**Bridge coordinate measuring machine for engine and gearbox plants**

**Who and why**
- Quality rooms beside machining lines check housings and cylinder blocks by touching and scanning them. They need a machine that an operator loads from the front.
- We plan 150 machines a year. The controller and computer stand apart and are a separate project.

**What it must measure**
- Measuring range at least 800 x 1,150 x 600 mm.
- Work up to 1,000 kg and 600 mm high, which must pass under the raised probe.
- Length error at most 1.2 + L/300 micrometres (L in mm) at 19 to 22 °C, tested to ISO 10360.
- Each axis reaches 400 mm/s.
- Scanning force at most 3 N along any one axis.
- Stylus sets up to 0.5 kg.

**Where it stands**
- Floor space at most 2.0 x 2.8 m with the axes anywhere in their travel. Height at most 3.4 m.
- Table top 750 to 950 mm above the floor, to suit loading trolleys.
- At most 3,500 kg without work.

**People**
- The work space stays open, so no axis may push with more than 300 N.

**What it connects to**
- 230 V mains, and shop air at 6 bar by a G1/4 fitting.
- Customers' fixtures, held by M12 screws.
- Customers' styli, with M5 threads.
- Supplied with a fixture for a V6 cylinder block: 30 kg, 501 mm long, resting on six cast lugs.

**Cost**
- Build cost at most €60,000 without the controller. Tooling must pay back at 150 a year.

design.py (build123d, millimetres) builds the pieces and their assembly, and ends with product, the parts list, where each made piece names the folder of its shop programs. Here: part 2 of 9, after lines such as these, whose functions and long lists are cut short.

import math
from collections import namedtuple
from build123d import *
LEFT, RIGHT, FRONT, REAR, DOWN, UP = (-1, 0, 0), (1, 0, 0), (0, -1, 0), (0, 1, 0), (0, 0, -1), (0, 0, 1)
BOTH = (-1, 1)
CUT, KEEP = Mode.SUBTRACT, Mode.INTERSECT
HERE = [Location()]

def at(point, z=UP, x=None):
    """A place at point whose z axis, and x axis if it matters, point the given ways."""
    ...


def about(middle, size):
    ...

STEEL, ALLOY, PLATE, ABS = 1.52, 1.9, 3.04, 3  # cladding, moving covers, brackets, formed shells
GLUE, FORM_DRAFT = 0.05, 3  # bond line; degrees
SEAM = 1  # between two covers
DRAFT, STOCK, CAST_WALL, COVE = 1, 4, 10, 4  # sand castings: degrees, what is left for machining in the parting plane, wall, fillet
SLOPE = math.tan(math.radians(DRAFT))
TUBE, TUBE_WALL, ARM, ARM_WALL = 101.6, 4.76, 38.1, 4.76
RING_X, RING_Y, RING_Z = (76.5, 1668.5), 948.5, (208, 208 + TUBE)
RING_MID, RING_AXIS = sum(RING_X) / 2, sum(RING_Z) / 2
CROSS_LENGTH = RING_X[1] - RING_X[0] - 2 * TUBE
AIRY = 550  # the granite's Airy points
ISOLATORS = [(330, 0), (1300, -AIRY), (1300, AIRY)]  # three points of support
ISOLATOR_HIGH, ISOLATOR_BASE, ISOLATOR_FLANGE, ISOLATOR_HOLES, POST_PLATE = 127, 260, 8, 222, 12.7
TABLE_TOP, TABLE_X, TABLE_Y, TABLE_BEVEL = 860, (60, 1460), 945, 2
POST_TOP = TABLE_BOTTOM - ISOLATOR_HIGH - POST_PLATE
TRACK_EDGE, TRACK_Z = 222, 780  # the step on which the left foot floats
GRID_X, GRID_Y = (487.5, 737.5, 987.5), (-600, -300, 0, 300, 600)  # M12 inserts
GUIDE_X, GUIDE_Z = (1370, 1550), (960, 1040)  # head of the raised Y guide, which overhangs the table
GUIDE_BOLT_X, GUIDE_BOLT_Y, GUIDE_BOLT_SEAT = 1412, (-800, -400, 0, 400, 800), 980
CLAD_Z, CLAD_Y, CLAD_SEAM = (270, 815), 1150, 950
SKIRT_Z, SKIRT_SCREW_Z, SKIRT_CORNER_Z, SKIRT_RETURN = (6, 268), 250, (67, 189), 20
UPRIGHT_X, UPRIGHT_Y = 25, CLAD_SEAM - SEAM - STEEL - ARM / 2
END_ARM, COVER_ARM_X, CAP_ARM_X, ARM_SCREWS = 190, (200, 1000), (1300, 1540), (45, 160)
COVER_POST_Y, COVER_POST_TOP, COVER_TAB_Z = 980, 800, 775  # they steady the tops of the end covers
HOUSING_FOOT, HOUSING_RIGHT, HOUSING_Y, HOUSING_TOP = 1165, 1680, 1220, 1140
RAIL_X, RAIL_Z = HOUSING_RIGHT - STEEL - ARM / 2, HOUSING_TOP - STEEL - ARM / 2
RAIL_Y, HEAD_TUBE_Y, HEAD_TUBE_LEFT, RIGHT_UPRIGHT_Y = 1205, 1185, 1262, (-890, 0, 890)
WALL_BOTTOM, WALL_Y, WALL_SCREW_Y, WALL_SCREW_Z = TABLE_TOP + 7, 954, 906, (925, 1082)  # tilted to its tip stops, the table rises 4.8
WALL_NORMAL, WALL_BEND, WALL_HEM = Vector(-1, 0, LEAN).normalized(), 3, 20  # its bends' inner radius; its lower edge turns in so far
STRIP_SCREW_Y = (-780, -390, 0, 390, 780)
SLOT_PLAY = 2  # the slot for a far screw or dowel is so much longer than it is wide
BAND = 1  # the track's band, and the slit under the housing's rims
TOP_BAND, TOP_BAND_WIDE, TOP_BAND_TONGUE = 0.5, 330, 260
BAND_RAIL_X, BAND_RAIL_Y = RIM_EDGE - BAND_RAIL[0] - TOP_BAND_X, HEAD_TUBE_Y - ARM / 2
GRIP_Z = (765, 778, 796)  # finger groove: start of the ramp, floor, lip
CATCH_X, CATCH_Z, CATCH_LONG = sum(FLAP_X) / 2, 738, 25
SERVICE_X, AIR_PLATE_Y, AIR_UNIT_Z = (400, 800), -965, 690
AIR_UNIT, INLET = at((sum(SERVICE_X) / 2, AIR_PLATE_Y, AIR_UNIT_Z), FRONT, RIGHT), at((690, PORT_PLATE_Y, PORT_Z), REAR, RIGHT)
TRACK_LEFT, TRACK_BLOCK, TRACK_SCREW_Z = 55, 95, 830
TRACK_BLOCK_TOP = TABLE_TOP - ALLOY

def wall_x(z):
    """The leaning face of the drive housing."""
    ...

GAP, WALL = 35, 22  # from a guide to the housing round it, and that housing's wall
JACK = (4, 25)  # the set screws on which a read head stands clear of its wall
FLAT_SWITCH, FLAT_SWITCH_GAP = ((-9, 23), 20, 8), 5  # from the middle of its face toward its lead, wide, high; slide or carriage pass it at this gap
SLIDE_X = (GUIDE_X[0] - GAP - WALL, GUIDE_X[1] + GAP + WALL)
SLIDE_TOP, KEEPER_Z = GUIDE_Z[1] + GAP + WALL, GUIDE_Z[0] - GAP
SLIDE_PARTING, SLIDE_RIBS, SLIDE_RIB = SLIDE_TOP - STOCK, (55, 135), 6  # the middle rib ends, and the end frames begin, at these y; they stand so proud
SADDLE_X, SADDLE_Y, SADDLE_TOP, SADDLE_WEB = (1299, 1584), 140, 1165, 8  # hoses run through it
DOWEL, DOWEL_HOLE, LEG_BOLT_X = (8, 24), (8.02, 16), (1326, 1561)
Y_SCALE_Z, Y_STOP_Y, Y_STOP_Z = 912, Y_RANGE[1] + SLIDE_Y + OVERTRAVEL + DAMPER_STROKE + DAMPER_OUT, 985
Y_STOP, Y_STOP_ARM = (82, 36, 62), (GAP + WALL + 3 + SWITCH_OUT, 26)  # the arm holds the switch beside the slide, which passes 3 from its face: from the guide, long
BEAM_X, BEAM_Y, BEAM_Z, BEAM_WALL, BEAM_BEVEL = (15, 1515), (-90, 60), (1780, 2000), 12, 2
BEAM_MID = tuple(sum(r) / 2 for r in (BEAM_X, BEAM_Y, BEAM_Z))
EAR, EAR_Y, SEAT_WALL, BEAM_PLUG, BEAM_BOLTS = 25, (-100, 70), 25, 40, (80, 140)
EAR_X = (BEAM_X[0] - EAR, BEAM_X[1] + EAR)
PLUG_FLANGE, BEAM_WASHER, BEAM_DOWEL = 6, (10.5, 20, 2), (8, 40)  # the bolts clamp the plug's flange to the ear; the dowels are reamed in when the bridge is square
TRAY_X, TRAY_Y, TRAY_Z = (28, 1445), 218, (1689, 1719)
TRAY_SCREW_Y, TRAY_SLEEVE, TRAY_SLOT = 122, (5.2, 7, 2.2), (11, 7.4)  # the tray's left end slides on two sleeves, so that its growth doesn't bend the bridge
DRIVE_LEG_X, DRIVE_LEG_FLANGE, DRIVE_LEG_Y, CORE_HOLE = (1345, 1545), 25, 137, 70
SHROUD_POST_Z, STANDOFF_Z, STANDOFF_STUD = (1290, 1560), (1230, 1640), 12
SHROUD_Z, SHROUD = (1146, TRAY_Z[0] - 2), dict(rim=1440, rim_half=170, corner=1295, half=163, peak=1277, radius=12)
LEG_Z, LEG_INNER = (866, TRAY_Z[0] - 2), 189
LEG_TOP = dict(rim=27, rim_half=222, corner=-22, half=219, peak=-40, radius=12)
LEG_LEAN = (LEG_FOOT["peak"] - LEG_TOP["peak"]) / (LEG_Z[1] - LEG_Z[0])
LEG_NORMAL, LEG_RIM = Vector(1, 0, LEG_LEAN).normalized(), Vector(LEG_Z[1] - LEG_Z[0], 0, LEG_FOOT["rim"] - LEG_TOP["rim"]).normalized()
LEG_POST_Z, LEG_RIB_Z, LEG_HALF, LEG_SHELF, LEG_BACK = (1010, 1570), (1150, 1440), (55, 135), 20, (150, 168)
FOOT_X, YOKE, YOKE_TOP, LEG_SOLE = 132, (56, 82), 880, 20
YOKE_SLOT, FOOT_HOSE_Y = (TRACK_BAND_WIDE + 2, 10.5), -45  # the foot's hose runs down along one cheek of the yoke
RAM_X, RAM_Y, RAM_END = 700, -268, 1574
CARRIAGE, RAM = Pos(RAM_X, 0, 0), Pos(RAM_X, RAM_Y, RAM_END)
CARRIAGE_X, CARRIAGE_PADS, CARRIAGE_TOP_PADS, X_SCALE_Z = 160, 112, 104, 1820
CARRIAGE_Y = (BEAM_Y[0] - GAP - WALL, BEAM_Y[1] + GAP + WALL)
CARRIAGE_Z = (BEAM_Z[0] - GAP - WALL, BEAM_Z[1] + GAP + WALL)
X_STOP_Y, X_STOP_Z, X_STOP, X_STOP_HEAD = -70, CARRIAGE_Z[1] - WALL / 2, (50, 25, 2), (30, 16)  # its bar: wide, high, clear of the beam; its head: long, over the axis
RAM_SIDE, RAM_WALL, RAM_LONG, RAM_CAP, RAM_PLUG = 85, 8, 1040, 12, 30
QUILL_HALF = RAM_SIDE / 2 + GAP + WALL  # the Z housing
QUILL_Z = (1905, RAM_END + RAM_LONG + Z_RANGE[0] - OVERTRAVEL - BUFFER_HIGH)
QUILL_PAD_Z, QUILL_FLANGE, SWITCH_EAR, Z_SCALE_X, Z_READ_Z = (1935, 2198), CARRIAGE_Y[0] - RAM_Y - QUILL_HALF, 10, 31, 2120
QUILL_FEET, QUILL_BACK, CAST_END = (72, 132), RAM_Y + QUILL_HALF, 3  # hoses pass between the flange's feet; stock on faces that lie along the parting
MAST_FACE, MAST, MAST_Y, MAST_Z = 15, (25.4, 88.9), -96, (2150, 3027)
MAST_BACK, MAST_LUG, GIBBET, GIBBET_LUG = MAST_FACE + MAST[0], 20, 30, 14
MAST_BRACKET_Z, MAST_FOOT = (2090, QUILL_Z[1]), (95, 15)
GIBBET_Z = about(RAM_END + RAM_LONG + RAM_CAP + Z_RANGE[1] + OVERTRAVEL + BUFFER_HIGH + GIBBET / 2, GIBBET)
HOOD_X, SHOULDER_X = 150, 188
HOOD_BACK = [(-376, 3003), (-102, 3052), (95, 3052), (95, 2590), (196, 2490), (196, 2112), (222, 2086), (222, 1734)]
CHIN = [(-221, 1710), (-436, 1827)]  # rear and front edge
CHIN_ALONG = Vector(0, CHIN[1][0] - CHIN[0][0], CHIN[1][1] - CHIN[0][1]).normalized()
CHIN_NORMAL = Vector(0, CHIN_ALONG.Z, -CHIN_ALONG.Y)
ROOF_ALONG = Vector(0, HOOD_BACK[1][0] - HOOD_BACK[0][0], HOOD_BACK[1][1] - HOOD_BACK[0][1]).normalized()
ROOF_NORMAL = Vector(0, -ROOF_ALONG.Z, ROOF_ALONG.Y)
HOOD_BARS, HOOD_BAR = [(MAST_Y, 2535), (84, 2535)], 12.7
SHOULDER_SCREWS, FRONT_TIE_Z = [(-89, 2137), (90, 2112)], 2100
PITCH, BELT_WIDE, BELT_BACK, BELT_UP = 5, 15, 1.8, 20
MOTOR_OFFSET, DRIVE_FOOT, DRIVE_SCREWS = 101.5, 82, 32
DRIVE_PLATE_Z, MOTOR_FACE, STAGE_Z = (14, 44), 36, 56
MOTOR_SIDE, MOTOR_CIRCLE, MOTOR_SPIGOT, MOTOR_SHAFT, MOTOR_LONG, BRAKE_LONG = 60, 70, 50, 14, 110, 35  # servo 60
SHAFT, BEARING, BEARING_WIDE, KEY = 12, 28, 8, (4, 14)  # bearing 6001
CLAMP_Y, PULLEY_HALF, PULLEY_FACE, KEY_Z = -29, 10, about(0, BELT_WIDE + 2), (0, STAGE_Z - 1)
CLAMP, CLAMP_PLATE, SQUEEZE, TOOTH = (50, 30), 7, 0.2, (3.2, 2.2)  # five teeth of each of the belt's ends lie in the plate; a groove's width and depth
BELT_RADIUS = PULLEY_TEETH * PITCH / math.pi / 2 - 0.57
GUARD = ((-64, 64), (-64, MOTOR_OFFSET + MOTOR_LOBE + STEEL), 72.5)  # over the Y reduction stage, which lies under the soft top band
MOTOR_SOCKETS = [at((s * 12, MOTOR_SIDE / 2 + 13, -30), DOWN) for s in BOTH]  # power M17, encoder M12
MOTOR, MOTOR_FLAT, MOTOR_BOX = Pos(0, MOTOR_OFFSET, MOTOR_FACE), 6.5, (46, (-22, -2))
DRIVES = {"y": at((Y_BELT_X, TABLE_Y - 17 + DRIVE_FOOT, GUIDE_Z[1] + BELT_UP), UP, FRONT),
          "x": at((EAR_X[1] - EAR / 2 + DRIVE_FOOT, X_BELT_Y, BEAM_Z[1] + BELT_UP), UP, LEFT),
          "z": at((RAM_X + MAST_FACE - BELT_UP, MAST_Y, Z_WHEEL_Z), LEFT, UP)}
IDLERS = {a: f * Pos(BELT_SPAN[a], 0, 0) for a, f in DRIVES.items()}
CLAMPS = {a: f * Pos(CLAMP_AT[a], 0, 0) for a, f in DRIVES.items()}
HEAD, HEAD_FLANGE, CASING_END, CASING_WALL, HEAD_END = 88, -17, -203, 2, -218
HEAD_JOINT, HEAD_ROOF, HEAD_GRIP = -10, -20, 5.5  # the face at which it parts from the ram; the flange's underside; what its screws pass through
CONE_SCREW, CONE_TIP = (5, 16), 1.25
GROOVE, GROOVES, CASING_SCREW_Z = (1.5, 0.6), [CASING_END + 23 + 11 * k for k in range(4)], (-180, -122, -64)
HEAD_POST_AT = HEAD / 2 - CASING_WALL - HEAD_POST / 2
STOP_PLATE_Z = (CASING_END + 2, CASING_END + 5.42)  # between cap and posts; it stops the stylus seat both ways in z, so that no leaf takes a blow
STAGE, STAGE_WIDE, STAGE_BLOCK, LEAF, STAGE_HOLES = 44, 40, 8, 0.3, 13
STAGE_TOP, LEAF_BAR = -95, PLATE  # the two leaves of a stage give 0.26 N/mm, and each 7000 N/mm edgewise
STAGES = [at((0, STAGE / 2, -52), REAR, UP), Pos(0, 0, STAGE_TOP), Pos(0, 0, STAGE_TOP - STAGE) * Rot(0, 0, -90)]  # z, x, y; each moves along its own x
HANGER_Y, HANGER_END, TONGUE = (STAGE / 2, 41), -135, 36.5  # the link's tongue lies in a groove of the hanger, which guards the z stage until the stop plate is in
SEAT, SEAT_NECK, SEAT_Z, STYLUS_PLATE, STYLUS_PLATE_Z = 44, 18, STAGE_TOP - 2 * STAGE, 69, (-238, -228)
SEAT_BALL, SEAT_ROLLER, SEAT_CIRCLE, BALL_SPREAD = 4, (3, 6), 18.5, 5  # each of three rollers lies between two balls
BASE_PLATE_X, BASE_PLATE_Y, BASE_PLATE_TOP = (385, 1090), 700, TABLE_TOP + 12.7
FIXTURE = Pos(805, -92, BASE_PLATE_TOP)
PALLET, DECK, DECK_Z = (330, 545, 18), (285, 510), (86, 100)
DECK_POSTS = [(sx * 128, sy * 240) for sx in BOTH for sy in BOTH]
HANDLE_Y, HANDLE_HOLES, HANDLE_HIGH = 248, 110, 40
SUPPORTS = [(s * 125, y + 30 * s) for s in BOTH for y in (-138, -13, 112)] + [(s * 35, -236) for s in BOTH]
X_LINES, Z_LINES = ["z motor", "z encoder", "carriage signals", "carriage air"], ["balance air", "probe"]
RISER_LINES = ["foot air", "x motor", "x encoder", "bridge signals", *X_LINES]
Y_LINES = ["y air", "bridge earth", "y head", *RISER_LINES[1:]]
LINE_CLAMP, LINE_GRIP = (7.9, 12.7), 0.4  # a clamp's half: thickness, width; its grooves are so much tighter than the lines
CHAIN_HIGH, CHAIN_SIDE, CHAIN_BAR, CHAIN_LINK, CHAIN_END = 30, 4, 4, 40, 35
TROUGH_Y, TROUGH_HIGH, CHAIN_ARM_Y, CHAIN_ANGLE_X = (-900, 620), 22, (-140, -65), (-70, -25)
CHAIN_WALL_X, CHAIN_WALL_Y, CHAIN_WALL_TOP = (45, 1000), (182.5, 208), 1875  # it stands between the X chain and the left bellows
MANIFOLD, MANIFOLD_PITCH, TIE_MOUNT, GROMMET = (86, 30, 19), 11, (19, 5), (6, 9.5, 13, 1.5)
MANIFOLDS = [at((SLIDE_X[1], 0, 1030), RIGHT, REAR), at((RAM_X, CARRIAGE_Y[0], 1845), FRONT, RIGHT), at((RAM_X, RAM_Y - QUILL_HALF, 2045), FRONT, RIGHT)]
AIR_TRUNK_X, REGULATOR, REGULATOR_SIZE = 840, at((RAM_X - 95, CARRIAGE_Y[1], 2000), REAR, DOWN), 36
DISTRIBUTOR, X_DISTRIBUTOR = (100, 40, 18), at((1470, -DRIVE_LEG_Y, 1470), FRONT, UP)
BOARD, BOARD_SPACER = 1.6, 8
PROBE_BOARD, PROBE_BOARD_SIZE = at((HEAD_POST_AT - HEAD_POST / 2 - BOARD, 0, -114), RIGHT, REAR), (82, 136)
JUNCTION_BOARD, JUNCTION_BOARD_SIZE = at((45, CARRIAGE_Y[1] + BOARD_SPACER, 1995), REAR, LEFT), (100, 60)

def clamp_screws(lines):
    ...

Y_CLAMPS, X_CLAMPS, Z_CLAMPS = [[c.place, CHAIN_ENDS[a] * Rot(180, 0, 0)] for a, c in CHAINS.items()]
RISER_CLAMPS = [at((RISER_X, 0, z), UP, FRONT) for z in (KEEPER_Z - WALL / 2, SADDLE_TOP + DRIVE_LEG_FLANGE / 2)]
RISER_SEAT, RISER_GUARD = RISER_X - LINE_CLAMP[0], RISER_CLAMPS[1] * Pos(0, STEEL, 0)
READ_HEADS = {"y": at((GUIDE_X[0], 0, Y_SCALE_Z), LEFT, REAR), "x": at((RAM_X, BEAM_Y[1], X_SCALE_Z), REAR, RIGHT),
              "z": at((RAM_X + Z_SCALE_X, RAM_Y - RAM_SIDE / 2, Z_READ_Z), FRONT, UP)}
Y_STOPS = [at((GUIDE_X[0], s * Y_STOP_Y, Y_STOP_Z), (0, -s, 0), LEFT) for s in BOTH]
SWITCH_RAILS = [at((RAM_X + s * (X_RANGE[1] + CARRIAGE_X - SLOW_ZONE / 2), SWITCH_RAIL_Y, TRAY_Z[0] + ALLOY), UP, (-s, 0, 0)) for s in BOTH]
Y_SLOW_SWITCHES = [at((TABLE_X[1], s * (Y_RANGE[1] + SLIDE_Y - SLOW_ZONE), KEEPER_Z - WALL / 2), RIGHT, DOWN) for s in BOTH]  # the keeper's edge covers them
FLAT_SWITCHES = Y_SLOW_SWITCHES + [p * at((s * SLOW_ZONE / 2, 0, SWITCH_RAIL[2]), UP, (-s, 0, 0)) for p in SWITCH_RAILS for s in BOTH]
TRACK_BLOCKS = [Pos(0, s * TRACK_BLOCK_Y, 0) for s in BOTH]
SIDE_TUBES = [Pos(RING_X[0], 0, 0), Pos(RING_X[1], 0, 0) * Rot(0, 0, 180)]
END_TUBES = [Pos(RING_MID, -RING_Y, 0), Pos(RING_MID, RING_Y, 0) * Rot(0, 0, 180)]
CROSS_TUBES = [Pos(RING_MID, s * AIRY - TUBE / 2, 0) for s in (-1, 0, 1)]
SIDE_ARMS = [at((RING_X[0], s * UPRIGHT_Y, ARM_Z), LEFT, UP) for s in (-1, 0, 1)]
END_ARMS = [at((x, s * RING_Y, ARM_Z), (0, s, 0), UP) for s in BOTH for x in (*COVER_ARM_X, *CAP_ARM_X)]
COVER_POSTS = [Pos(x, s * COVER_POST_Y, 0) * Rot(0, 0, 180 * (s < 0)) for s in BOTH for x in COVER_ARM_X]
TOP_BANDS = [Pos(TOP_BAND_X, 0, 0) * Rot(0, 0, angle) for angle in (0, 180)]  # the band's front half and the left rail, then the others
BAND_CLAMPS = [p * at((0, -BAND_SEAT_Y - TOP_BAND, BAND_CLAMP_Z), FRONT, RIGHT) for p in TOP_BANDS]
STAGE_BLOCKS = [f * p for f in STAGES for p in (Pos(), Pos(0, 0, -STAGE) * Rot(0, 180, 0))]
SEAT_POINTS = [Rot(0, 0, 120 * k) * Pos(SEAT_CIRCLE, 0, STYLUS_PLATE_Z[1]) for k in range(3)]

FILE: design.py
SEAT_BALLS = [p * Pos(0, s * BALL_SPREAD / 2, math.sqrt((SEAT_BALL + SEAT_ROLLER[0]) ** 2 - BALL_SPREAD ** 2) / 2) for p in SEAT_POINTS for s in BOTH]
STAGE_SIDES = [f * at((s * STAGE / 2, 0, -STAGE / 2), (s, 0, 0), UP) for f in STAGES for s in BOTH]
LEAF_BARS = [f * Pos(s * (STAGE - STAGE_BLOCK) / 2, 0, LEAF) for f in STAGE_SIDES for s in BOTH]


def leg_web(z):
    """The outer face of the support leg's core, which leans with its shell."""
    return EAR_X[0] + LEG_LEAN * (TRAY_Z[0] - z)


LEG_POSTS = [at((leg_web(z), 0, z), -LEG_NORMAL) for z in LEG_POST_Z]
LEG_POST_LONG = (leg_web(LEG_Z[1]) - LEG_TOP["peak"] - ABS) * LEG_NORMAL.X - 2 * GLUE
SHROUD_POST_LONG = DRIVE_LEG_X[0] - SHROUD["peak"] - ABS - 2 * GLUE
SHROUD_POSTS = [at((DRIVE_LEG_X[0], 0, z), LEFT) for z in SHROUD_POST_Z]
CAP_POSTS = [at((EAR_X[0] - PLATE, s * 140, z), LEFT, (0, s, 0)) for s in BOTH for z in (1760, 2030)]
STANDOFFS = [at((DRIVE_LEG_X[1], s * 110, z), RIGHT) for s in BOTH for z in STANDOFF_Z]
STANDOFF_LONG = HOUSING_RIGHT - ALLOY - DRIVE_LEG_X[1]
SPACERS = [at((s * HOOD_X, y, z), (s, 0, 0)) for s in BOTH for y, z in SHOULDER_SCREWS]
SENSORS = [at((GUIDE_X[0], 720, Y_SCALE_Z), LEFT, REAR), at((60, BEAM_Y[1], X_SCALE_Z), REAR, LEFT), at((1440, BEAM_Y[1], X_SCALE_Z), REAR, RIGHT)]  # of the scales' temperature; x points to the lead
# Tie mounts, each with the copy on which it sticks; x runs along the line
STAND_TIES = {
    "air plate": ("Air plate-1", at((740, AIR_PLATE_Y, 460), FRONT, (1, 0, -2))), "port plate": ("Port plate-1", at((785, 975, RING_Z[1] + PLATE), UP, (3, -1, 0))),
    **{f"trunk {k}": (tube, at((AIR_TRUNK_X, y, RING_Z[1]), UP, REAR)) for k, (tube, y) in enumerate((
        ("End tube-1", TUBE / 2 - RING_Y), ("Cross tube-1", -AIRY), ("Cross tube-2", 0), ("Cross tube-3", AIRY)), 1)},
    **{f"slow {s}": (f"End tube-{k}", at((1400, s * (RING_Y - 75), RING_Z[1]), UP, (-1, s, 0))) for k, s in enumerate(BOTH, 1)},
    "front": ("End tube-1", at((1150, 25 - RING_Y, RING_Z[1]), UP, RIGHT)), "rear air": ("End tube-2", at((1150, RING_Y - 85, RING_Z[1]), UP, RIGHT)),
    **{f"rear {k}": ("End tube-2", at((x, RING_Y - 25, RING_Z[1]), UP, RIGHT)) for k, x in enumerate(range(910, 1331, 140), 1)},
    **{name: ("Trough-1", at((x, y, RING_Z[1] + STEEL), UP, FRONT)) for name, x, y in (("trough", 1548, 400), ("trough air", 1500, 560))},
    **{f"upright {k}": ("Right upright-3", at((RAIL_X - ARM / 2, RIGHT_UPRIGHT_Y[2], z), LEFT, UP)) for k, z in ((1, 560), (2, 800))}}
TABLE_TIES = {**{f"table {s}": ("Table-1", at((1280, s * TABLE_Y, 720), (0, s, 0), DOWN)) for s in BOTH}, "guide": ("Y guide-1", at((GUIDE_X[0], 900, Y_SCALE_Z), LEFT, REAR)),
              **{f"table side {s}": ("Table-1", at((TABLE_X[1], p.position.Y, 720), RIGHT, DOWN)) for s, p in zip(BOTH, Y_SLOW_SWITCHES)}}
SLIDE_TIES = {
    **{f"slide {k} {y}": ("Y slide-1", at((x, y, SLIDE_TOP), UP, RIGHT)) for k, x, lead in (("left", 1350, -178), ("right", 1570, -220)) for y in (lead, -153, 153)},
    **{f"slide shoulder {s}": ("Y slide-1", at((SLIDE_X[1], s * 150, 1072), RIGHT, (0, -s, -1))) for s in BOTH},
    **{f"slide wall {k}": ("Y slide-1", at((x, y, 960), way, UP)) for k, x, y, way in zip(("left", "right"), SLIDE_X, (-178, -220), (LEFT, RIGHT))},
    "slide hem": ("Y slide-1", at((SLIDE_X[0], -150, 903), LEFT, (0, 2, -1))),
    **{f"slide flank {s}": ("Y slide-1", at((SLIDE_X[1], s * 165, 950), RIGHT, (0, -2 * s, 1))) for s in BOTH},
    **{f"slide side {s}": ("Y slide-1", at((SLIDE_X[1] - SLIDE_RIB - 100 * SLOPE, s * 86, SLIDE_PARTING - 100), (1, 0, -SLOPE), (0, -s, 0))) for s in BOTH},
    **{f"keeper {s}": ("Keeper-1", at((1562, s * 186, KEEPER_Z - WALL), DOWN, (2, s, 0))) for s in BOTH},
    "arm": ("Chain arm-1", at((SLIDE_X[1] + PLATE, -100, 780), RIGHT, UP))}
LEG_TIES = {
    "leg side": ("Drive leg-1", at((DRIVE_LEG_X[1] - STOCK - 60 * SLOPE, -60, 1425), (1, -SLOPE, 0), UP)),
    **{f"leg rear {k}": ("Drive leg-1", at((1505, DRIVE_LEG_Y, z), REAR, UP)) for k, z in ((1, 1400), (2, 1590))},
    **{f"tray rear {k}": ("Tray-1", at((x, X_CLAMPS[0].position.Y, TRAY_Z[0] + ALLOY), UP, LEFT)) for k, x in ((1, 1370), (2, 1030))},
    **{f"leg front {k}": ("Drive leg-1", at((x, -DRIVE_LEG_Y, z), FRONT, UP)) for k, x, z in ((1, 1515, 1400), (2, 1515, 1590), (3, 1470, 1630))},
    **{f"tray {k}": ("Tray-1", at((x, -170, TRAY_Z[0] + ALLOY), UP, LEFT)) for k, x in enumerate((1380, 1020, 640, 290, 110), 1)},
    **{f"rail {k}": ("Tray-1", at((p.position.X, 5, TRAY_Z[0] + ALLOY), UP, FRONT)) for k, p in enumerate(SWITCH_RAILS, 1)},
    "foot": ("Support leg-1", at((LEG_BACK[0] + FOOT_HOSE_Y * SLOPE, FOOT_HOSE_Y, YOKE_TOP + LEG_SOLE / 2), (1, -SLOPE, 0), DOWN)),
    **{f"rib {k}": ("Support leg-1", at((LEG_BACK[1] - 40 * SLOPE, -40, z), (1, -SLOPE, 0), DOWN)) for k, z in enumerate(LEG_RIB_Z[::-1], 1)}}
BEAM_TIES = {"end plate": ("End plate-2", at((EAR_X[1] + PLATE, -130, 1800), RIGHT, UP))}
CARRIAGE_TIES = {name: ("Carriage-1", CARRIAGE * at(*place)) for name, *place in (
    ("carriage front", (48, CARRIAGE_Y[0], 1960), FRONT, UP), ("carriage top 1", (48, -90, CARRIAGE_Z[1]), UP, REAR), ("carriage top 2", (-15, 55, CARRIAGE_Z[1]), UP, REAR),
    ("carriage rear", (-30, CARRIAGE_Y[1], 1990), REAR, DOWN), ("carriage motor", (115, CARRIAGE_Y[1], 2000), REAR, UP),
    *[(f"carriage window {s}", (s * 85, -65, CARRIAGE_Z[0] + WALL / 2), (-s, 0, 0), FRONT) for s in BOTH],
    ("carriage top left", (-12, -18, CARRIAGE_Z[1]), UP, RIGHT), *[(f"carriage top {k}", (x, y, CARRIAGE_Z[1]), UP, REAR) for k, (x, y) in enumerate(((85, -120), (72, 60), (-12, -100), (20, 60)), 3)])}
QUILL_TIES = {name: ("Z housing-1", CARRIAGE * at(*place)) for name, *place in (
    ("quill rear", (0, QUILL_BACK, 2105), REAR, DOWN), ("quill switch", (-43, QUILL_BACK, 2125), REAR, DOWN),
    *[(f"quill side {k}", (QUILL_HALF, y, 2073), RIGHT, FRONT) for k, y in ((1, -200), (2, -340))],
    *[(f"quill {k} {s}", (s * 62, RAM_Y - QUILL_HALF, z), FRONT, RIGHT) for k, z in (("low", 1972), ("high", 2158)) for s in BOTH],
    *[(f"quill sole {s}", (s * 84, QUILL_BACK - 16, QUILL_Z[0] + 84 * SLOPE), (s * SLOPE, 0, -1), (s, -1, SLOPE)) for s in BOTH],
    *[(f"quill foot {s}", (s * QUILL_HALF, -320, 1920), (s, 0, 0), FRONT) for s in BOTH])}
MAST_REAR = MAST_Y + MAST[1] / 2
MAST_TIES = {**{f"mast {k}": ("Mast-1", CARRIAGE * at((MAST_FACE + MAST[0] / 2, MAST_REAR, z), REAR, UP)) for k, z in enumerate((2260, 2490, 2700, 2920), 1)},
             "z motor": ("Brake motor case-1", DRIVES["z"] * MOTOR * at((MOTOR_BOX[0] / 2, MOTOR_SOCKETS[0].position.Y, sum(MOTOR_BOX[1]) / 2), RIGHT, (0, 1, 1))),
             "chain bracket": ("Chain bracket-1", CARRIAGE * at((-50, MAST_REAR + PLATE, 2595), REAR, (-1, 0, 1)))}
GIBBET_TIES = {"gibbet": ("Gibbet-1", CARRIAGE * at((30, -172, GIBBET_Z[1]), UP, (1, 1, 0)))}
TIES = STAND_TIES | TABLE_TIES | SLIDE_TIES | LEG_TIES | BEAM_TIES | CARRIAGE_TIES | QUILL_TIES | MAST_TIES | GIBBET_TIES
TRAY_HOSE_HOLE = Pos(177, -112, TRAY_Z[0])

# ---- Screws. A place is the middle of the face under the head; grip is the way from there to the thread.
Screws = namedtuple("Screws", "standard d length grip places frames", defaults=[HERE])
CAP, BUTTON, SUNK = "ISO4762", "ISO7380", "ISO10642"
CLEARANCE = {2.5: 2.9, 3: 3.4, 4: 4.5, 5: 5.5, 6: 6.6, 8: 9, 10: 11, 12: 13.5}
CAP_HEAD = {2.5: 4.5, 3: 5.5, 4: 7, 5: 8.5, 6: 10, 8: 13, 10: 16, 12: 18}
CLINCH = {3: (4.2, 6.3, 1.5), 4: (5.4, 7.9, 2)}  # hole, body, height
INSIDE = HOOD_X - ALLOY
BACK_SCREWS = [(Vector(0, *HOOD_BACK[0]) + ROOF_ALONG * 140, ROOF_NORMAL), (Vector(0, 0, HOOD_BACK[1][1]), UP), (Vector(0, HOOD_BACK[2][0], 2950), REAR),
               (Vector(0, HOOD_BACK[2][0], 2650), REAR), (Vector(0, HOOD_BACK[4][0], 2430), REAR), (Vector(0, HOOD_BACK[4][0], 2160), REAR)]
SCREWS = {
    "Isolator screw": Screws(CAP, 8, 20, ISOLATOR_FLANGE, [Pos(sx * ISOLATOR_HOLES / 2, sy * ISOLATOR_HOLES / 2, ISOLATOR_FLANGE) for sx in BOTH for sy in BOTH],
                             [Pos(x, y, POST_TOP + POST_PLATE) for x, y in ISOLATORS]),
    "Side skirt screw": Screws(BUTTON, 4, 8, STEEL, [at((-STEEL, y, SKIRT_SCREW_Z), LEFT) for y in (-800, -270, 270, 800)], SIDE_TUBES),
    "Skirt corner screw": Screws(BUTTON, 4, 8, STEEL, [at((s * (RING_MID - RING_X[0] - 11), -STEEL, z), FRONT) for s in BOTH for z in SKIRT_CORNER_Z], END_TUBES),
    "End skirt screw": Screws(BUTTON, 4, 8, STEEL, [at((x, -STEEL, SKIRT_SCREW_Z), FRONT) for x in (-640, 0, 640)], END_TUBES),
    "Service plate screw": Screws(CAP, 4, 10, PLATE, [Pos(RING_MID + x, s * (RING_Y - 30), RING_Z[1] + PLATE) for s in BOTH for x in (-420, -125)]),
    "Air unit screw": Screws(CAP, 5, 14, 4 + PLATE, [Pos(s * 140, 0, 4) for s in BOTH], [AIR_UNIT]),
    "Distributor screw": Screws(CAP, 4, 25, DISTRIBUTOR[2], [Pos(s * 42, 0, DISTRIBUTOR[2]) for s in BOTH], [X_DISTRIBUTOR]),
    "Left panel screw": Screws(BUTTON, 4, 8, STEEL, [at((-ARM / 2 - STEEL, 0, 32), LEFT)], SIDE_ARMS),
    "Left end screw": Screws(BUTTON, 4, 8, STEEL, [at((UPRIGHT_X, s * (CLAD_SEAM - SEAM), z), (0, s, 0)) for s in BOTH for z in (450, 760)]),
    "Cover screw": Screws(BUTTON, 4, 8, STEEL, [at((-ARM / 2 - STEEL, 0, z), LEFT) for z in ARM_SCREWS], END_ARMS),
    "Cover tab screw": Screws(CAP, 4, 10, PLATE, [at((0, ARM / 2 + PLATE, COVER_TAB_Z), REAR)], COVER_POSTS),
    "Cap screw": Screws(BUTTON, 4, 8, STEEL, [at((HOUSING_RIGHT, s * 1080, RAIL_Z), RIGHT) for s in BOTH]),
    "Outer panel screw": Screws(BUTTON, 4, 8, STEEL, [at((ARM / 2 + STEEL, 0, z), RIGHT) for z in (360, 700, 1040)], [Pos(RAIL_X, y, 0) for y in RIGHT_UPRIGHT_Y]),
    "Strip screw": Screws(BUTTON, 4, 8, STEEL, [Pos(RAIL_X, y, HOUSING_TOP) for y in STRIP_SCREW_Y]),
    "Wall screw": Screws(BUTTON, 5, 8, STEEL, [at((wall_x(z), s * WALL_SCREW_Y, z), WALL_NORMAL) for s in BOTH for z in WALL_SCREW_Z]),
    "Top band screw": Screws(BUTTON, 4, 12, TOP_BAND + PLATE, [Pos(s * 95, 0, PLATE) for s in BOTH], BAND_CLAMPS),
    "Band rail screw": Screws(BUTTON, 4, 8, STEEL, [at((BAND_RAIL_X + x, s * (BAND_RAIL_Y - STEEL), RAIL_Z - BAND), (0, -s, 0)) for s in BOTH for x in (13, 27)], TOP_BANDS),
    "Roll cover screw": Screws(BUTTON, 4, 8, STEEL, [at((s * 95, STEEL - BAND_RAIL_Y, RAIL_Z - BAND), REAR) for s in BOTH], TOP_BANDS),
    "Grip screw": Screws(BUTTON, 4, 8, STEEL, [at((CATCH_X + x, -CLAD_Y + 15, GRIP_Z[0] - STEEL), DOWN) for x in (-400, -130, 130, 400)]),
    "Catch screw": Screws(BUTTON, 5, 10, PLATE, [at((CATCH_X, -CLAD_Y + STEEL + CATCH_LONG + PLATE, CATCH_Z), REAR)]),
    "Guide bolt": Screws(CAP, 12, 140, GUIDE_BOLT_SEAT - TABLE_TOP, [Pos(GUIDE_BOLT_X, y, GUIDE_BOLT_SEAT) for y in GUIDE_BOLT_Y]),
    "Track block screw": Screws(CAP, 6, 70, 56, [Pos(x, 0, TRACK_Z + 56) for x in (90, 185)], TRACK_BLOCKS),
    "Track rail screw": Screws(BUTTON, 5, 12, ALLOY, [at((TRACK_LEFT, 0, TRACK_SCREW_Z), LEFT)], TRACK_BLOCKS),
    "Track plate screw": Screws(BUTTON, 3, 10, ALLOY, [Pos(200, s * 30, TABLE_TOP) for s in BOTH], TRACK_BLOCKS),
    "Track band screw": Screws(BUTTON, 3, 8, BAND, [Pos(FOOT_X, s * 30, TRACK_BLOCK_TOP) for s in BOTH], TRACK_BLOCKS),
    "Stop screw": Screws(CAP, 8, 90, Y_STOP[0] - 8, [at((Y_STOP[0] - 8, s * 21, -10), RIGHT) for s in BOTH], Y_STOPS),
    "Keeper screw": Screws(CAP, 8, 40, WALL, [at((SLIDE_X[1] - 10, y, KEEPER_Z - WALL), DOWN) for y in (-220, -160, 160, 220)]),
    "Drive leg bolt": Screws(CAP, 10, 45, DRIVE_LEG_FLANGE, [Pos(x, y, SADDLE_TOP + DRIVE_LEG_FLANGE) for x in LEG_BOLT_X for y in (-120, -70, 70, 120)]),
    "Yoke screw": Screws(CAP, 8, 35, LEG_SOLE, [Pos(FOOT_X + 3, s * 27, YOKE_TOP + LEG_SOLE) for s in BOTH]),
    "Beam bolt": Screws(CAP, 10, 50, EAR + BEAM_WASHER[2], [at((x, y, z), way) * Pos(0, 0, BEAM_WASHER[2]) for x, way in zip(EAR_X, (LEFT, RIGHT))
                                                            for y in about(BEAM_MID[1], BEAM_BOLTS[0]) for z in about(BEAM_MID[2], BEAM_BOLTS[1])]),
    "End plate screw": Screws(BUTTON, 5, 12, PLATE, [at((x, y, z), way) * Pos(0, 0, PLATE) for x, way in zip(EAR_X, (LEFT, RIGHT)) for y in about(BEAM_MID[1], 140) for z in (1790, 1930)]),
    "X stop screw": Screws(CAP, 8, 40, X_STOP[1], [Pos(x, y, BEAM_Z[1] + X_STOP[1]) for x in (EAR_X[0] + EAR / 2, EAR_X[1] - EAR / 2) for y in about(X_STOP_Y, 32)]),
    "Switch rail screw": Screws(CAP, 3, 16, 12.5, [Pos(x, 0, 12.5) for x in (5, 65)], SWITCH_RAILS),
    "Flat switch screw": Screws(BUTTON, 3, 16, FLAT_SWITCH[2], [Pos(16, s * 6, FLAT_SWITCH[2]) for s in BOTH], FLAT_SWITCHES),
    "Chain wall screw": Screws(BUTTON, 3, 6, ALLOY, [Pos(x, CHAIN_WALL_Y[1] - 10, TRAY_Z[0] + 2 * ALLOY) for x in (300, 635, 970)]),
    "Tray screw": Screws(BUTTON, 5, 10, ALLOY, [Pos(1400, s * TRAY_SCREW_Y, TRAY_Z[0] + ALLOY) for s in BOTH]),
    "Tray sleeve screw": Screws(BUTTON, 5, 10, TRAY_SLEEVE[2], [Pos(60, s * TRAY_SCREW_Y, TRAY_Z[0] + TRAY_SLEEVE[2]) for s in BOTH]),
    "Leg post screw": Screws(CAP, 5, 20, CAST_WALL, [at((0, 0, -CAST_WALL), DOWN)], [*LEG_POSTS, *SHROUD_POSTS]),
    "Cap post screw": Screws(BUTTON, 4, 8, PLATE, [at((0, 0, -PLATE), DOWN)], CAP_POSTS),
    "Inner shell screw": Screws(BUTTON, 5, 12, ABS, [at((LEG_INNER, 0, z), RIGHT) for z in LEG_RIB_Z]),
    "Column screw": Screws(BUTTON, 5, 10, ALLOY, [Pos(0, 0, STANDOFF_LONG + ALLOY)], STANDOFFS),
    "Read head screw": Screws(CAP, 4, 35, JACK[1], [Pos(s * 8, 0, GAP + WALL) for s in BOTH], list(READ_HEADS.values())),
    "Drive screw": Screws(CAP, 8, 80, DRIVE_PLATE_Z[1] + BELT_UP, [Pos(DRIVE_FOOT, s * DRIVE_SCREWS, DRIVE_PLATE_Z[1]) for s in BOTH], list(DRIVES.values())),
    "Motor screw": Screws(CAP, 5, 16, 8, [Pos(0, MOTOR_OFFSET, MOTOR_FACE - 8) * Rot(0, 0, a) * at((MOTOR_CIRCLE / 2, 0, 0), DOWN) for a in (45, 135, 225, 315)],
                          list(DRIVES.values())),
    "Motor plate screw": Screws(CAP, 6, 30, MOTOR_FACE - DRIVE_PLATE_Z[0], [at((s * 22, 55, DRIVE_PLATE_Z[0]), DOWN) for s in BOTH], list(DRIVES.values())),
    "Wheel screw": Screws(BUTTON, 5, 12, 2, [Pos(0, 0, STAGE_Z + 11)], list(DRIVES.values())),

    "Idler block screw": Screws(CAP, 6, 20, 8, [Pos(0, s * DRIVE_SCREWS, 8 - BELT_UP) for s in BOTH], list(IDLERS.values())),
    "Idler screw": Screws(BUTTON, 5, 12, 2, [Pos(0, 0, BEARING_WIDE + 2)], list(IDLERS.values())),
    "Clamp screw": Screws(CAP, 5, 35, WALL, [Pos(s * 11, CLAMP_Y, GAP - BELT_UP + WALL) for s in BOTH], list(CLAMPS.values())),
    "Clamp plate screw": Screws(CAP, 3, 16, CLAMP_PLATE, [at((sx * 20, CLAMP_PLATE - SQUEEZE - BELT_RADIUS, sz * 11), REAR) for sx in BOTH for sz in BOTH], list(CLAMPS.values())),
    "Guard screw": Screws(BUTTON, 4, 8, STEEL, [at((s * 15, GUARD[1][1], MOTOR_FACE + 4), REAR) for s in BOTH], [DRIVES["y"]]),
    "Trough screw": Screws(BUTTON, 4, 8, STEEL, [Pos(1590, y, RING_Z[1] + STEEL) for y in (TROUGH_Y[0] + 20, TROUGH_Y[1] - 20)]),
    "Chain arm screw": Screws(CAP, 6, 16, PLATE, [at((SLIDE_X[1] + PLATE, y, KEEPER_Z - WALL / 2), RIGHT) for y in about(sum(CHAIN_ARM_Y) / 2, 45)]),
    "Chain angle screw": Screws(BUTTON, 5, 12, PLATE, [at((x, CARRIAGE_Y[1] + PLATE, 1848), REAR) for x in about(sum(CHAIN_ANGLE_X) / 2, 24)], [CARRIAGE]),
    "Y line screw": Screws(BUTTON, 3, 30, LINE_CLAMP[0] + CHAIN_HIGH / 2 + STEEL, clamp_screws(Y_LINES), Y_CLAMPS),
    "X line screw": Screws(BUTTON, 3, 30, LINE_CLAMP[0] + CHAIN_HIGH / 2 + STEEL, clamp_screws(X_LINES), X_CLAMPS),
    "Riser screw": Screws(BUTTON, 4, 25, 2 * LINE_CLAMP[0], clamp_screws(RISER_LINES), [RISER_CLAMPS[0], RISER_GUARD]),
    "Manifold screw": Screws(CAP, 4, 30, MANIFOLD[2], [Pos(s * 33, s * 10, MANIFOLD[2]) for s in BOTH], MANIFOLDS),
    "Regulator screw": Screws(CAP, 4, 30, 22, [Pos(s * 13, s * 13, 22) for s in BOTH], [REGULATOR]),
    "Z line screw": Screws(BUTTON, 3, 30, LINE_CLAMP[0] + CHAIN_HIGH / 2 + STEEL, clamp_screws(Z_LINES), Z_CLAMPS),
    "Chain bracket screw": Screws(CAP, 5, 12, PLATE, [at((MAST_FACE + MAST[0] / 2, MAST_REAR + PLATE, z), REAR) for z in (2580, 2605)], [CARRIAGE]),
    "Ram arm screw": Screws(BUTTON, 4, 12, PLATE, [at((-RAM_SIDE / 2 - PLATE, y, RAM_LONG + RAM_CAP / 2), LEFT) for y in (32, 43)], [RAM]),
    "Mast bracket screw": Screws(CAP, 8, 30, MAST_FOOT[1], [at((82, QUILL_BACK + MAST_FOOT[1], z), REAR) for z in (2106, 2158, 2210)], [CARRIAGE]),
    "Z housing bolt": Screws(CAP, 8, 40, QUILL_FLANGE, [at((s * 118, CARRIAGE_Y[0] - QUILL_FLANGE, z), FRONT) for s in BOTH for z in (1922, 2035)], [CARRIAGE]),
    "Mast screw": Screws(CAP, 8, 40, MAST_LUG, [at((MAST_BACK + MAST_LUG, MAST_Y + y, z), RIGHT) for y, z in ((-28, 2166), (28, 2166), (0, 2210))], [CARRIAGE]),
    "Gibbet screw": Screws(CAP, 8, 30, GIBBET_LUG, [at((MAST_BACK + GIBBET_LUG, MAST_Y + s * 18, sum(GIBBET_Z) / 2), RIGHT) for s in BOTH], [CARRIAGE]),
    "Hood bar screw": Screws(BUTTON, 5, 12, ALLOY, [at((s * HOOD_X, y, z), (s, 0, 0)) for s in BOTH for y, z in HOOD_BARS], [CARRIAGE]),
    "Hood side screw": Screws(BUTTON, 5, 12, ALLOY, [at((s * HOOD_X, y, 2105), (s, 0, 0)) for s in BOTH for y in (-110, 40)], [CARRIAGE]),
    "Shoulder screw": Screws(BUTTON, 5, 50, SHOULDER_X - INSIDE, [p * Pos(0, 0, SHOULDER_X - HOOD_X) for p in SPACERS], [CARRIAGE]),
    "Chin screw": Screws(BUTTON, 4, 8, ALLOY, [at(Vector(s * HOOD_X, *CHIN[0]) + CHIN_ALONG * a + CHIN_NORMAL * 52, (s, 0, 0)) for s in BOTH for a in (70, 200)], [CARRIAGE]),
    "Hood back screw": Screws(BUTTON, 4, 8, ALLOY, [at(p + Vector(s * (HOOD_X - 14), 0, 0), way) for s in BOTH for p, way in BACK_SCREWS], [CARRIAGE]),
    "Front tie screw": Screws(BUTTON, 4, 12, ALLOY, [at((s * HOOD_X, -402, FRONT_TIE_Z), (s, 0, 0)) for s in BOTH], [CARRIAGE]),
    "Roof tab screw": Screws(BUTTON, 4, 10, ALLOY, [at(Vector(s * 70, *HOOD_BACK[0]) + ROOF_ALONG * 18, ROOF_NORMAL) for s in BOTH], [CARRIAGE]),
    "Head screw": Screws(CAP, 4, 16, 7.5, [Pos(sx * 8, sy * 8, HEAD_JOINT + 7.5) for sx in BOTH for sy in BOTH], [RAM]),
    "Head post screw": Screws(CAP, 4, 16, HEAD_GRIP, [Pos(sx * HEAD_POST_AT, sy * HEAD_POST_AT, HEAD_ROOF + HEAD_GRIP) for sx in BOTH for sy in BOTH], [RAM]),
    "Head cap screw": Screws(CAP, 4, 20, 12, [at((sx * HEAD_POST_AT, sy * HEAD_POST_AT, STOP_PLATE_Z[1] - 12), DOWN) for sx in BOTH for sy in BOTH], [RAM]),
    "Hanger screw": Screws(CAP, 4, 16, HEAD_GRIP, [Pos(s * 12, sum(HANGER_Y) / 2, HEAD_ROOF + HEAD_GRIP) for s in BOTH], [RAM]),
    "Casing screw": Screws(BUTTON, 2.5, 8, CASING_WALL, [at((sx * HEAD / 2, sy * HEAD_POST_AT, z), (sx, 0, 0)) for sx in BOTH for sy in BOTH for z in CASING_SCREW_Z], [RAM]),
    "Leaf screw": Screws(CAP, 2.5, 8, LEAF + LEAF_BAR, [Pos(0, s * 13, LEAF_BAR) for s in BOTH], [RAM * p for p in LEAF_BARS]),
    "Actuator screw": Screws(CAP, 2.5, 10, STAGE_BLOCK - 3, [Pos(-11, s * 14, -3) for s in BOTH], [RAM * p for p in STAGE_BLOCKS]),
    "Stage screw": Screws(CAP, 3, 14, STAGE_BLOCK, [p for s in BOTH for p in (
        at((0, STAGE / 2 + STAGE_BLOCK, -52 + s * STAGE_HOLES), REAR), at((0, -STAGE / 2 - STAGE_BLOCK, -52 + s * STAGE_HOLES), FRONT),
        Pos(s * STAGE_HOLES, 0, STAGE_TOP + STAGE_BLOCK), Pos(0, s * STAGE_HOLES, STAGE_TOP - STAGE + STAGE_BLOCK), Pos(s * STAGE_HOLES, 0, SEAT_Z + STAGE_BLOCK))], [RAM]),
    "Probe board screw": Screws(BUTTON, 2.5, 8, BOARD, [at((sx * HEAD_POST_AT, sy * 60, 0), DOWN) for sx in BOTH for sy in BOTH], [RAM * PROBE_BOARD]),
    "Junction board screw": Screws(BUTTON, 3, 16, BOARD + BOARD_SPACER, [Pos(sx * 45, sy * 25, BOARD) for sx in BOTH for sy in BOTH], [CARRIAGE * JUNCTION_BOARD]),
    "Base plate screw": Screws(SUNK, 12, 30, BASE_PLATE_TOP - TABLE_TOP, [Pos(x, y, BASE_PLATE_TOP) for x in (GRID_X[0], GRID_X[-1]) for y in (GRID_Y[0], GRID_Y[-1])]),
    "Pallet screw": Screws(CAP, 6, 20, 10, [at((x, y, PALLET[2] - 10), DOWN) for x, y in DECK_POSTS + [(sx * HANDLE_HOLES / 2, sy * HANDLE_Y) for sy in BOTH for sx in BOTH]], [FIXTURE]),
    "Deck screw": Screws(CAP, 6, 20, 7, [Pos(x, y, DECK_Z[0] + 7) for x, y in DECK_POSTS] + [at((x, y, DECK_Z[1] - 7), DOWN) for x, y in SUPPORTS], [FIXTURE]),
}


def places(name):
    """Where the screws of a set stand in the machine."""
    return [f * p for f in SCREWS[name].frames for p in SCREWS[name].places]


def under(name, spots=None, depth=0):
    """The places at which the screws of a set enter their thread."""
    return [p * Pos(0, 0, -SCREWS[name].grip - depth) for p in spots or places(name)]


def within(frame, spots):
    """Places in the machine, as a piece that stands at frame sees them."""
    return [frame.inverse() * p for p in spots]


def set_at(name, frame):
    """The screws of a set that belong to one of its frames."""
    return [frame * p for p in SCREWS[name].places]


TABLE_INSERTS = [Pos(x, y, TABLE_TOP) for x in GRID_X for y in GRID_Y] + under("Guide bolt")
GUIDE_INSERTS = under("Drive screw", set_at("Drive screw", DRIVES["y"])) + under("Stop screw")
TRACK_INSERTS = under("Track block screw")
SMALL_GUIDE_INSERTS = under("Idler block screw", set_at("Idler block screw", IDLERS["y"]))
SWITCH_INSERTS = under("Flat switch screw")[:4]
SKIRT_NUTS = [p * Rot(180, 0, 0) for p in under("Skirt corner screw", depth=STEEL)]
CLINCH_NUTS = [p * Rot(180, 0, 0) for name in ("Hood back screw", "Chin screw") for p in under(name, depth=ALLOY)]
TRAY_NUTS = [at((p.position.X, p.position.Y, TRAY_Z[0]), DOWN) for p in set_at("X line screw", X_CLAMPS[0]) + places("Switch rail screw") + places("Chain wall screw")]


# ==== Features. Each works on the piece that is being built.

SKETCH = {"x": Plane.YZ, "y": Plane.XZ, "z": Plane.XY}  # sketches across x are in (y, z), across y in (x, z)
WAY = {"x": Vector(RIGHT), "y": Vector(REAR), "z": Vector(UP)}


def outline(corners):
    """A face from corners (u, v) or (u, v, radius)."""
    points, runs = [Vector(c[0], c[1]) for c in corners], []
    for k, corner in enumerate(corners):
        p, radius = points[k], corner[2] if len(corner) > 2 else 0
        back, on = (points[k - 1] - p).normalized(), (points[(k + 1) % len(points)] - p).normalized()
        half = math.radians(back.get_angle(on)) / 2
        reach = radius / math.tan(half)
        runs.append([p + back * reach, p + (back + on).normalized() * (radius / math.sin(half) - radius), p + on * reach] if radius else [p])
    edges = []
    for run, following in zip(runs, runs[1:] + runs[:1]):
        if len(run) == 3:
            edges.append(Edge.make_three_point_arc(*run))
        if (following[0] - run[-1]).length > 1e-6:
            edges.append(Edge.make_line(run[-1], following[0]))
    return Face(Wire(edges))


def rectangle(u, v, radius=0):
    return [(u[0], v[0], radius), (u[1], v[0], radius), (u[1], v[1], radius), (u[0], v[1], radius)]


def square(side, radius=0):
    return rectangle(about(0, side), about(0, side), radius)


def laid(axis, level, face):
    return Pos(WAY[axis] * level) * SKETCH[axis].location * face


def slab(axis, span, corners, mode=Mode.ADD):
    """An outline, extruded along an axis from one level to another."""
    face = corners if isinstance(corners, Face) else outline(corners)
    extrude(laid(axis, min(span), face), abs(span[1] - span[0]), dir=WAY[axis], mode=mode)


def block(x, y, z, mode=Mode.ADD):
    slab("z", z, rectangle(x, y), mode)


def rod(spots, d, span, mode=Mode.ADD):
    """A cylinder along the z axis of each place."""
    with Locations(*[p * Pos(0, 0, sum(span) / 2) for p in spots]):
        Cylinder(d / 2, abs(span[1] - span[0]), mode=mode)


def bore(spots, d, span):
    rod(spots, d, span, CUT)


def turned(corners, mode=Mode.ADD):
    """An outline in (radius, z), revolved."""
    revolve(Plane.XZ * outline(corners), Axis.Z, mode=mode)


def hexagon(across, span, mode=Mode.ADD):
    slab("z", span, [(across / math.sqrt(3) * math.cos(k * math.pi / 3), across / math.sqrt(3) * math.sin(k * math.pi / 3)) for k in range(6)], mode)


def slot(middle, long, wide):
    """A slot along u."""
    return rectangle(about(middle[0], long), about(middle[1], wide), wide / 2)


def clear(name, spots=None, counterbore=0):
    """Clearance holes for a set of screws, with their countersinks or counterbores."""
    s, spots = SCREWS[name], spots or SCREWS[name].places
    bore(spots, CLEARANCE[s.d], (-s.grip - 0.01, 0.01))
    if counterbore:
        bore(spots, CAP_HEAD[s.d] + (1 if s.d < 8 else 2), (0, counterbore))
    if s.standard == SUNK:
        with Locations(*spots):
            Cone(s.d / 2, 1.12 * s.d, 0.62 * s.d, align=(Align.CENTER, Align.CENTER, Align.MAX), mode=CUT)


def clear_slots(name, spots=None):
    """Clearance slots along y for a set of screws."""
    s = SCREWS[name]
    for spot in spots or s.places:
        extrude(at(spot.position, Plane(spot).z_dir, REAR) * outline(slot((0, 0), CLEARANCE[s.d] + SLOT_PLAY, CLEARANCE[s.d])), s.grip, dir=-Plane(spot).z_dir, mode=CUT)


def tap(name, spots=None, past=None):
    """Tapped holes for a set of screws, deeper than their tips."""
    s = SCREWS[name]
    bore(spots or s.places, s.d, (-s.length - (0.8 * s.d if past is None else past), -s.grip))


def shifted(path, amounts, closed=False):
    """The corners of a path whose legs are each moved to the left by their amount."""
    points = [Vector(*p[:2]) for p in path]
    legs = [(a, (b - a).normalized()) for a, b in zip(points, points[1:] + points[:closed])]
    legs = [(a + Vector(-d.Y, d.X) * by, d) for (a, d), by in zip(legs, amounts)]
    meet = lambda one, two: one[0] + one[1] * ((two[0] - one[0]).cross(two[1]).Z / one[1].cross(two[1]).Z)
    if closed:
        corners = [meet(legs[k - 1], legs[k]) for k in range(len(legs))]
    else:
        corners = [legs[0][0], *map(meet, legs, legs[1:]), legs[-1][0] + points[-1] - points[-2]]
    return [(p.X, p.Y) for p in corners]


def folded(path, t, radius=None):
    """The section of a bent sheet that lies to the left of path; inner bend radius one thickness, unless it is given."""
    other, points, radius = shifted(path, [t] * len(path)), [Vector(*p) for p in path], radius or t
    lefts = [(b - a).cross(c - b).Z > 0 for a, b, c in zip(points, points[1:], points[2:])]
    side = lambda corners, outer: [corners[0], *[(*p, radius + t if left == outer else radius) for p, left in zip(corners[1:], lefts)], corners[-1]]
    return side(path, True) + side(other, False)[::-1]


def panel(axis, level, inward, corners, t, flanges):
    """A sheet whose outer face lies at level, with flanges folded square toward inward (1 or -1); inner radius one thickness.

    corners run anticlockwise. flanges: {edge: depth} or {edge: (depth, left free at its start, left free at its end)}."""
    count, deep = len(corners), WAY[axis] * inward
    flat = shifted(corners, [2 * t * (k in flanges) for k in range(count)], closed=True)
    slab(axis, (level, level + inward * t), flat)
    points = [WAY[axis] * level + SKETCH[axis].from_local_coords(p) for p in flat]
    ways = [(b - a).normalized() for a, b in zip(points, points[1:] + points[:1])]
    for k, flange in flanges.items():
        depth, start, end = flange if isinstance(flange, tuple) else (flange, 0, 0)
        along, long = ways[k], (points[(k + 1) % count] - points[k]).length - start - end
        out = along.cross(SKETCH[axis].z_dir)
        # Where two flanges meet, their legs run on until they nearly touch
        more = [t * math.tan(math.radians(along.get_angle(ways[n % count])) / 2) - 0.15 if n % count in flanges and not free else 0 for n, free in ((k - 1, start), (k + 1, end))]
        section = Plane(points[k] + along * start, x_dir=out, z_dir=out.cross(deep))
        extrude(section * outline([(0, 0), (2 * t, 0, 2 * t), (2 * t, 2 * t), (t, 2 * t), (t, t, t), (0, t)]), long, dir=along)
        extrude(Pos(along * -more[0]) * (section * outline(rectangle((t, 2 * t), (2 * t, depth)))), long + sum(more), dir=along)


def box_tube(side, wall, span, axis="z"):
    slab(axis, span, square(side, 1.5 * wall))
    slab(axis, span, square(side - 2 * wall, 0.5 * wall), CUT)


def drafted(axis, start, ends, corners, mode=Mode.ADD, draft=DRAFT):
    """An outline at one level, such as a parting plane, that narrows with the draft toward each of the ends."""
    face = laid(axis, start, outline(corners))
    for end in ends:
        way = WAY[axis] * math.copysign(1, end - start)
        extrude(face if face.normal_at().dot(way) > 0 else -face, abs(end - start), dir=way, taper=draft, mode=mode)


def cove(corner, ways, radius=COVE, root=3):
    """The outline of a casting's fillet in a square corner that opens toward these senses of u and v; its root lies in the metal."""
    reach = radius + 0.5
    return [(corner[0] + ways[0] * u, corner[1] + ways[1] * v, r) for u, v, r in ((reach, 0, 0), (0, 0, radius), (0, reach, 0), (-root, reach, 0), (-root, -root, 0), (reach, -root, 0))]


def facing(piece, way, level):
    """The faces of a piece that look this way and lie at this level."""
    return piece.faces().filter_by(GeomType.PLANE).filter_by(lambda f: f.normal_at().dot(Vector(way)) > 0.999999 and abs(f.center().dot(Vector(way)) - level * sum(way)) < 0.01)


def machine(seats):
    """Faces the seats of a casting. A seat is the way it looks, and the room in x, y and z that the cutter clears."""
    for _, *room in seats:
        block(*room, CUT)


def crowned(rim, rim_half, corner, half, peak, radius, wall=0, more=None):
    """The section of a crowned shell that opens toward +u; with wall, of the room inside it, which runs on past the rim by more."""
    more = bool(wall) if more is None else more
    flare, slope = (rim_half - half) / (rim - corner), 2 * math.atan((corner - peak) / half)
    inward = wall * (1 - math.sin(slope)) / math.cos(slope)
    rim, rim_half, corner, half, peak = rim + more, rim_half - wall + more * flare, corner + inward, half - wall + inward * flare, peak + wall
    ends = [(rim, -rim_half), (corner, -half), (corner, half), (rim, rim_half)]
    face = Face(Wire([Edge.make_line(ends[0], ends[1]), Edge.make_three_point_arc(ends[1], (peak, 0), ends[2]), Edge.make_line(ends[2], ends[3]), Edge.make_line(ends[3], ends[0])]))
    return face.fillet_2d(radius - wall, [v for v in face.vertices() if abs(v.X - corner) < 1e-6])


def lofted(*faces):
    return Solid.make_loft([f.outer_wire() for f in faces], ruled=True)


def mirrored(part, plane):
    with BuildPart() as piece:
        mirror(part, about=plane)
    return piece.part


# ==== Standard parts

def make_screw(standard, d, length):
    with BuildPart() as piece:
        shank = [(0, -length), (0.4 * d, -length), (d / 2, 0.1 * d - length)]
        if standard == CAP:
            top, head = d, CAP_HEAD[d] / 2
            turned([*shank, (d / 2, 0), (head, 0), (head, 0.9 * d), (head - 0.1 * d, top), (0, top)])
        elif standard == BUTTON:
            top = 0.55 * d
            turned([*shank, (d / 2, 0), (0.95 * d, 0), (0.95 * d, 0.08 * d), (0.72 * d, top, 0.5 * d), (0, top)])
        else:
            top = 0
            turned([*shank, (d / 2, -0.62 * d), (1.12 * d, 0), (0, 0)])
        hexagon(0.75 * d if standard == CAP else 0.6 * d, (top - 0.4 * d, top), CUT)
    return piece.part


def make_nut(d, across, high):
    with BuildPart() as piece:
        hexagon(across, (0, high))
        bore(HERE, d, (0, high))
    return piece.part


def make_ring(inside, outside, span):
    with BuildPart() as piece:
        rod(HERE, outside, span)
        bore(HERE, inside, span)
    return piece.part


def make_set_screw(d=5, long=8):
    with BuildPart() as piece:
        turned([(0, -long), (d / 2 - 0.6, -long), (d / 2, 0.6 - long), (d / 2, 0), (0, 0)])
        hexagon(d / 2, (-3, 0), CUT)
    return piece.part


def make_cone_screw():
    r, long = CONE_SCREW[0] / 2, CONE_SCREW[1]
    with BuildPart() as piece:
        turned([(0, -long), (CONE_TIP / 2, -long), (r, r - CONE_TIP / 2 - long), (r, 0), (0, 0)])
        hexagon(r, (-3, 0), CUT)
    return piece.part


def make_disc(d, span):
    with BuildPart() as piece:
        rod(HERE, d, span)
    return piece.part


def make_ball(d):
    with BuildPart() as piece:
        Sphere(d / 2)
    return piece.part


def make_clinch_nut(d):
    hole, body, high = CLINCH[d]
    with BuildPart() as piece:
        turned([(d / 2, -0.9), (hole / 2, -0.9), (hole / 2, 0), (body / 2, 0), (body / 2, high), (d / 2, high)])
    return piece.part


# ==== Stand

def make_side_tube():
    """Both carry the holes for the Y chain's trough, so that they are alike."""
    with BuildPart() as piece:
        slab("y", (-RING_Y, RING_Y), rectangle((0, TUBE), RING_Z, 1.5 * TUBE_WALL))
        slab("y", (-RING_Y, RING_Y), rectangle(about(TUBE / 2, TUBE - 2 * TUBE_WALL), about(RING_AXIS, TUBE - 2 * TUBE_WALL), 0.5 * TUBE_WALL), CUT)
        tap("Side skirt screw")
        tap("Trough screw", within(SIDE_TUBES[1], places("Trough screw")))
        tap("Y line screw", within(SIDE_TUBES[1], places("Y line screw")[1:2]))
    return piece.part


def cross_section():
    slab("x", about(0, CROSS_LENGTH), rectangle((0, TUBE), RING_Z, 1.5 * TUBE_WALL))
    slab("x", about(0, CROSS_LENGTH), rectangle(about(TUBE / 2, TUBE - 2 * TUBE_WALL), about(RING_AXIS, TUBE - 2 * TUBE_WALL), 0.5 * TUBE_WALL), CUT)


def make_cross_tube():
    with BuildPart() as piece:
        cross_section()
        tap("Y line screw", within(CROSS_TUBES[1], places("Y line screw")[:1]))
    return piece.part
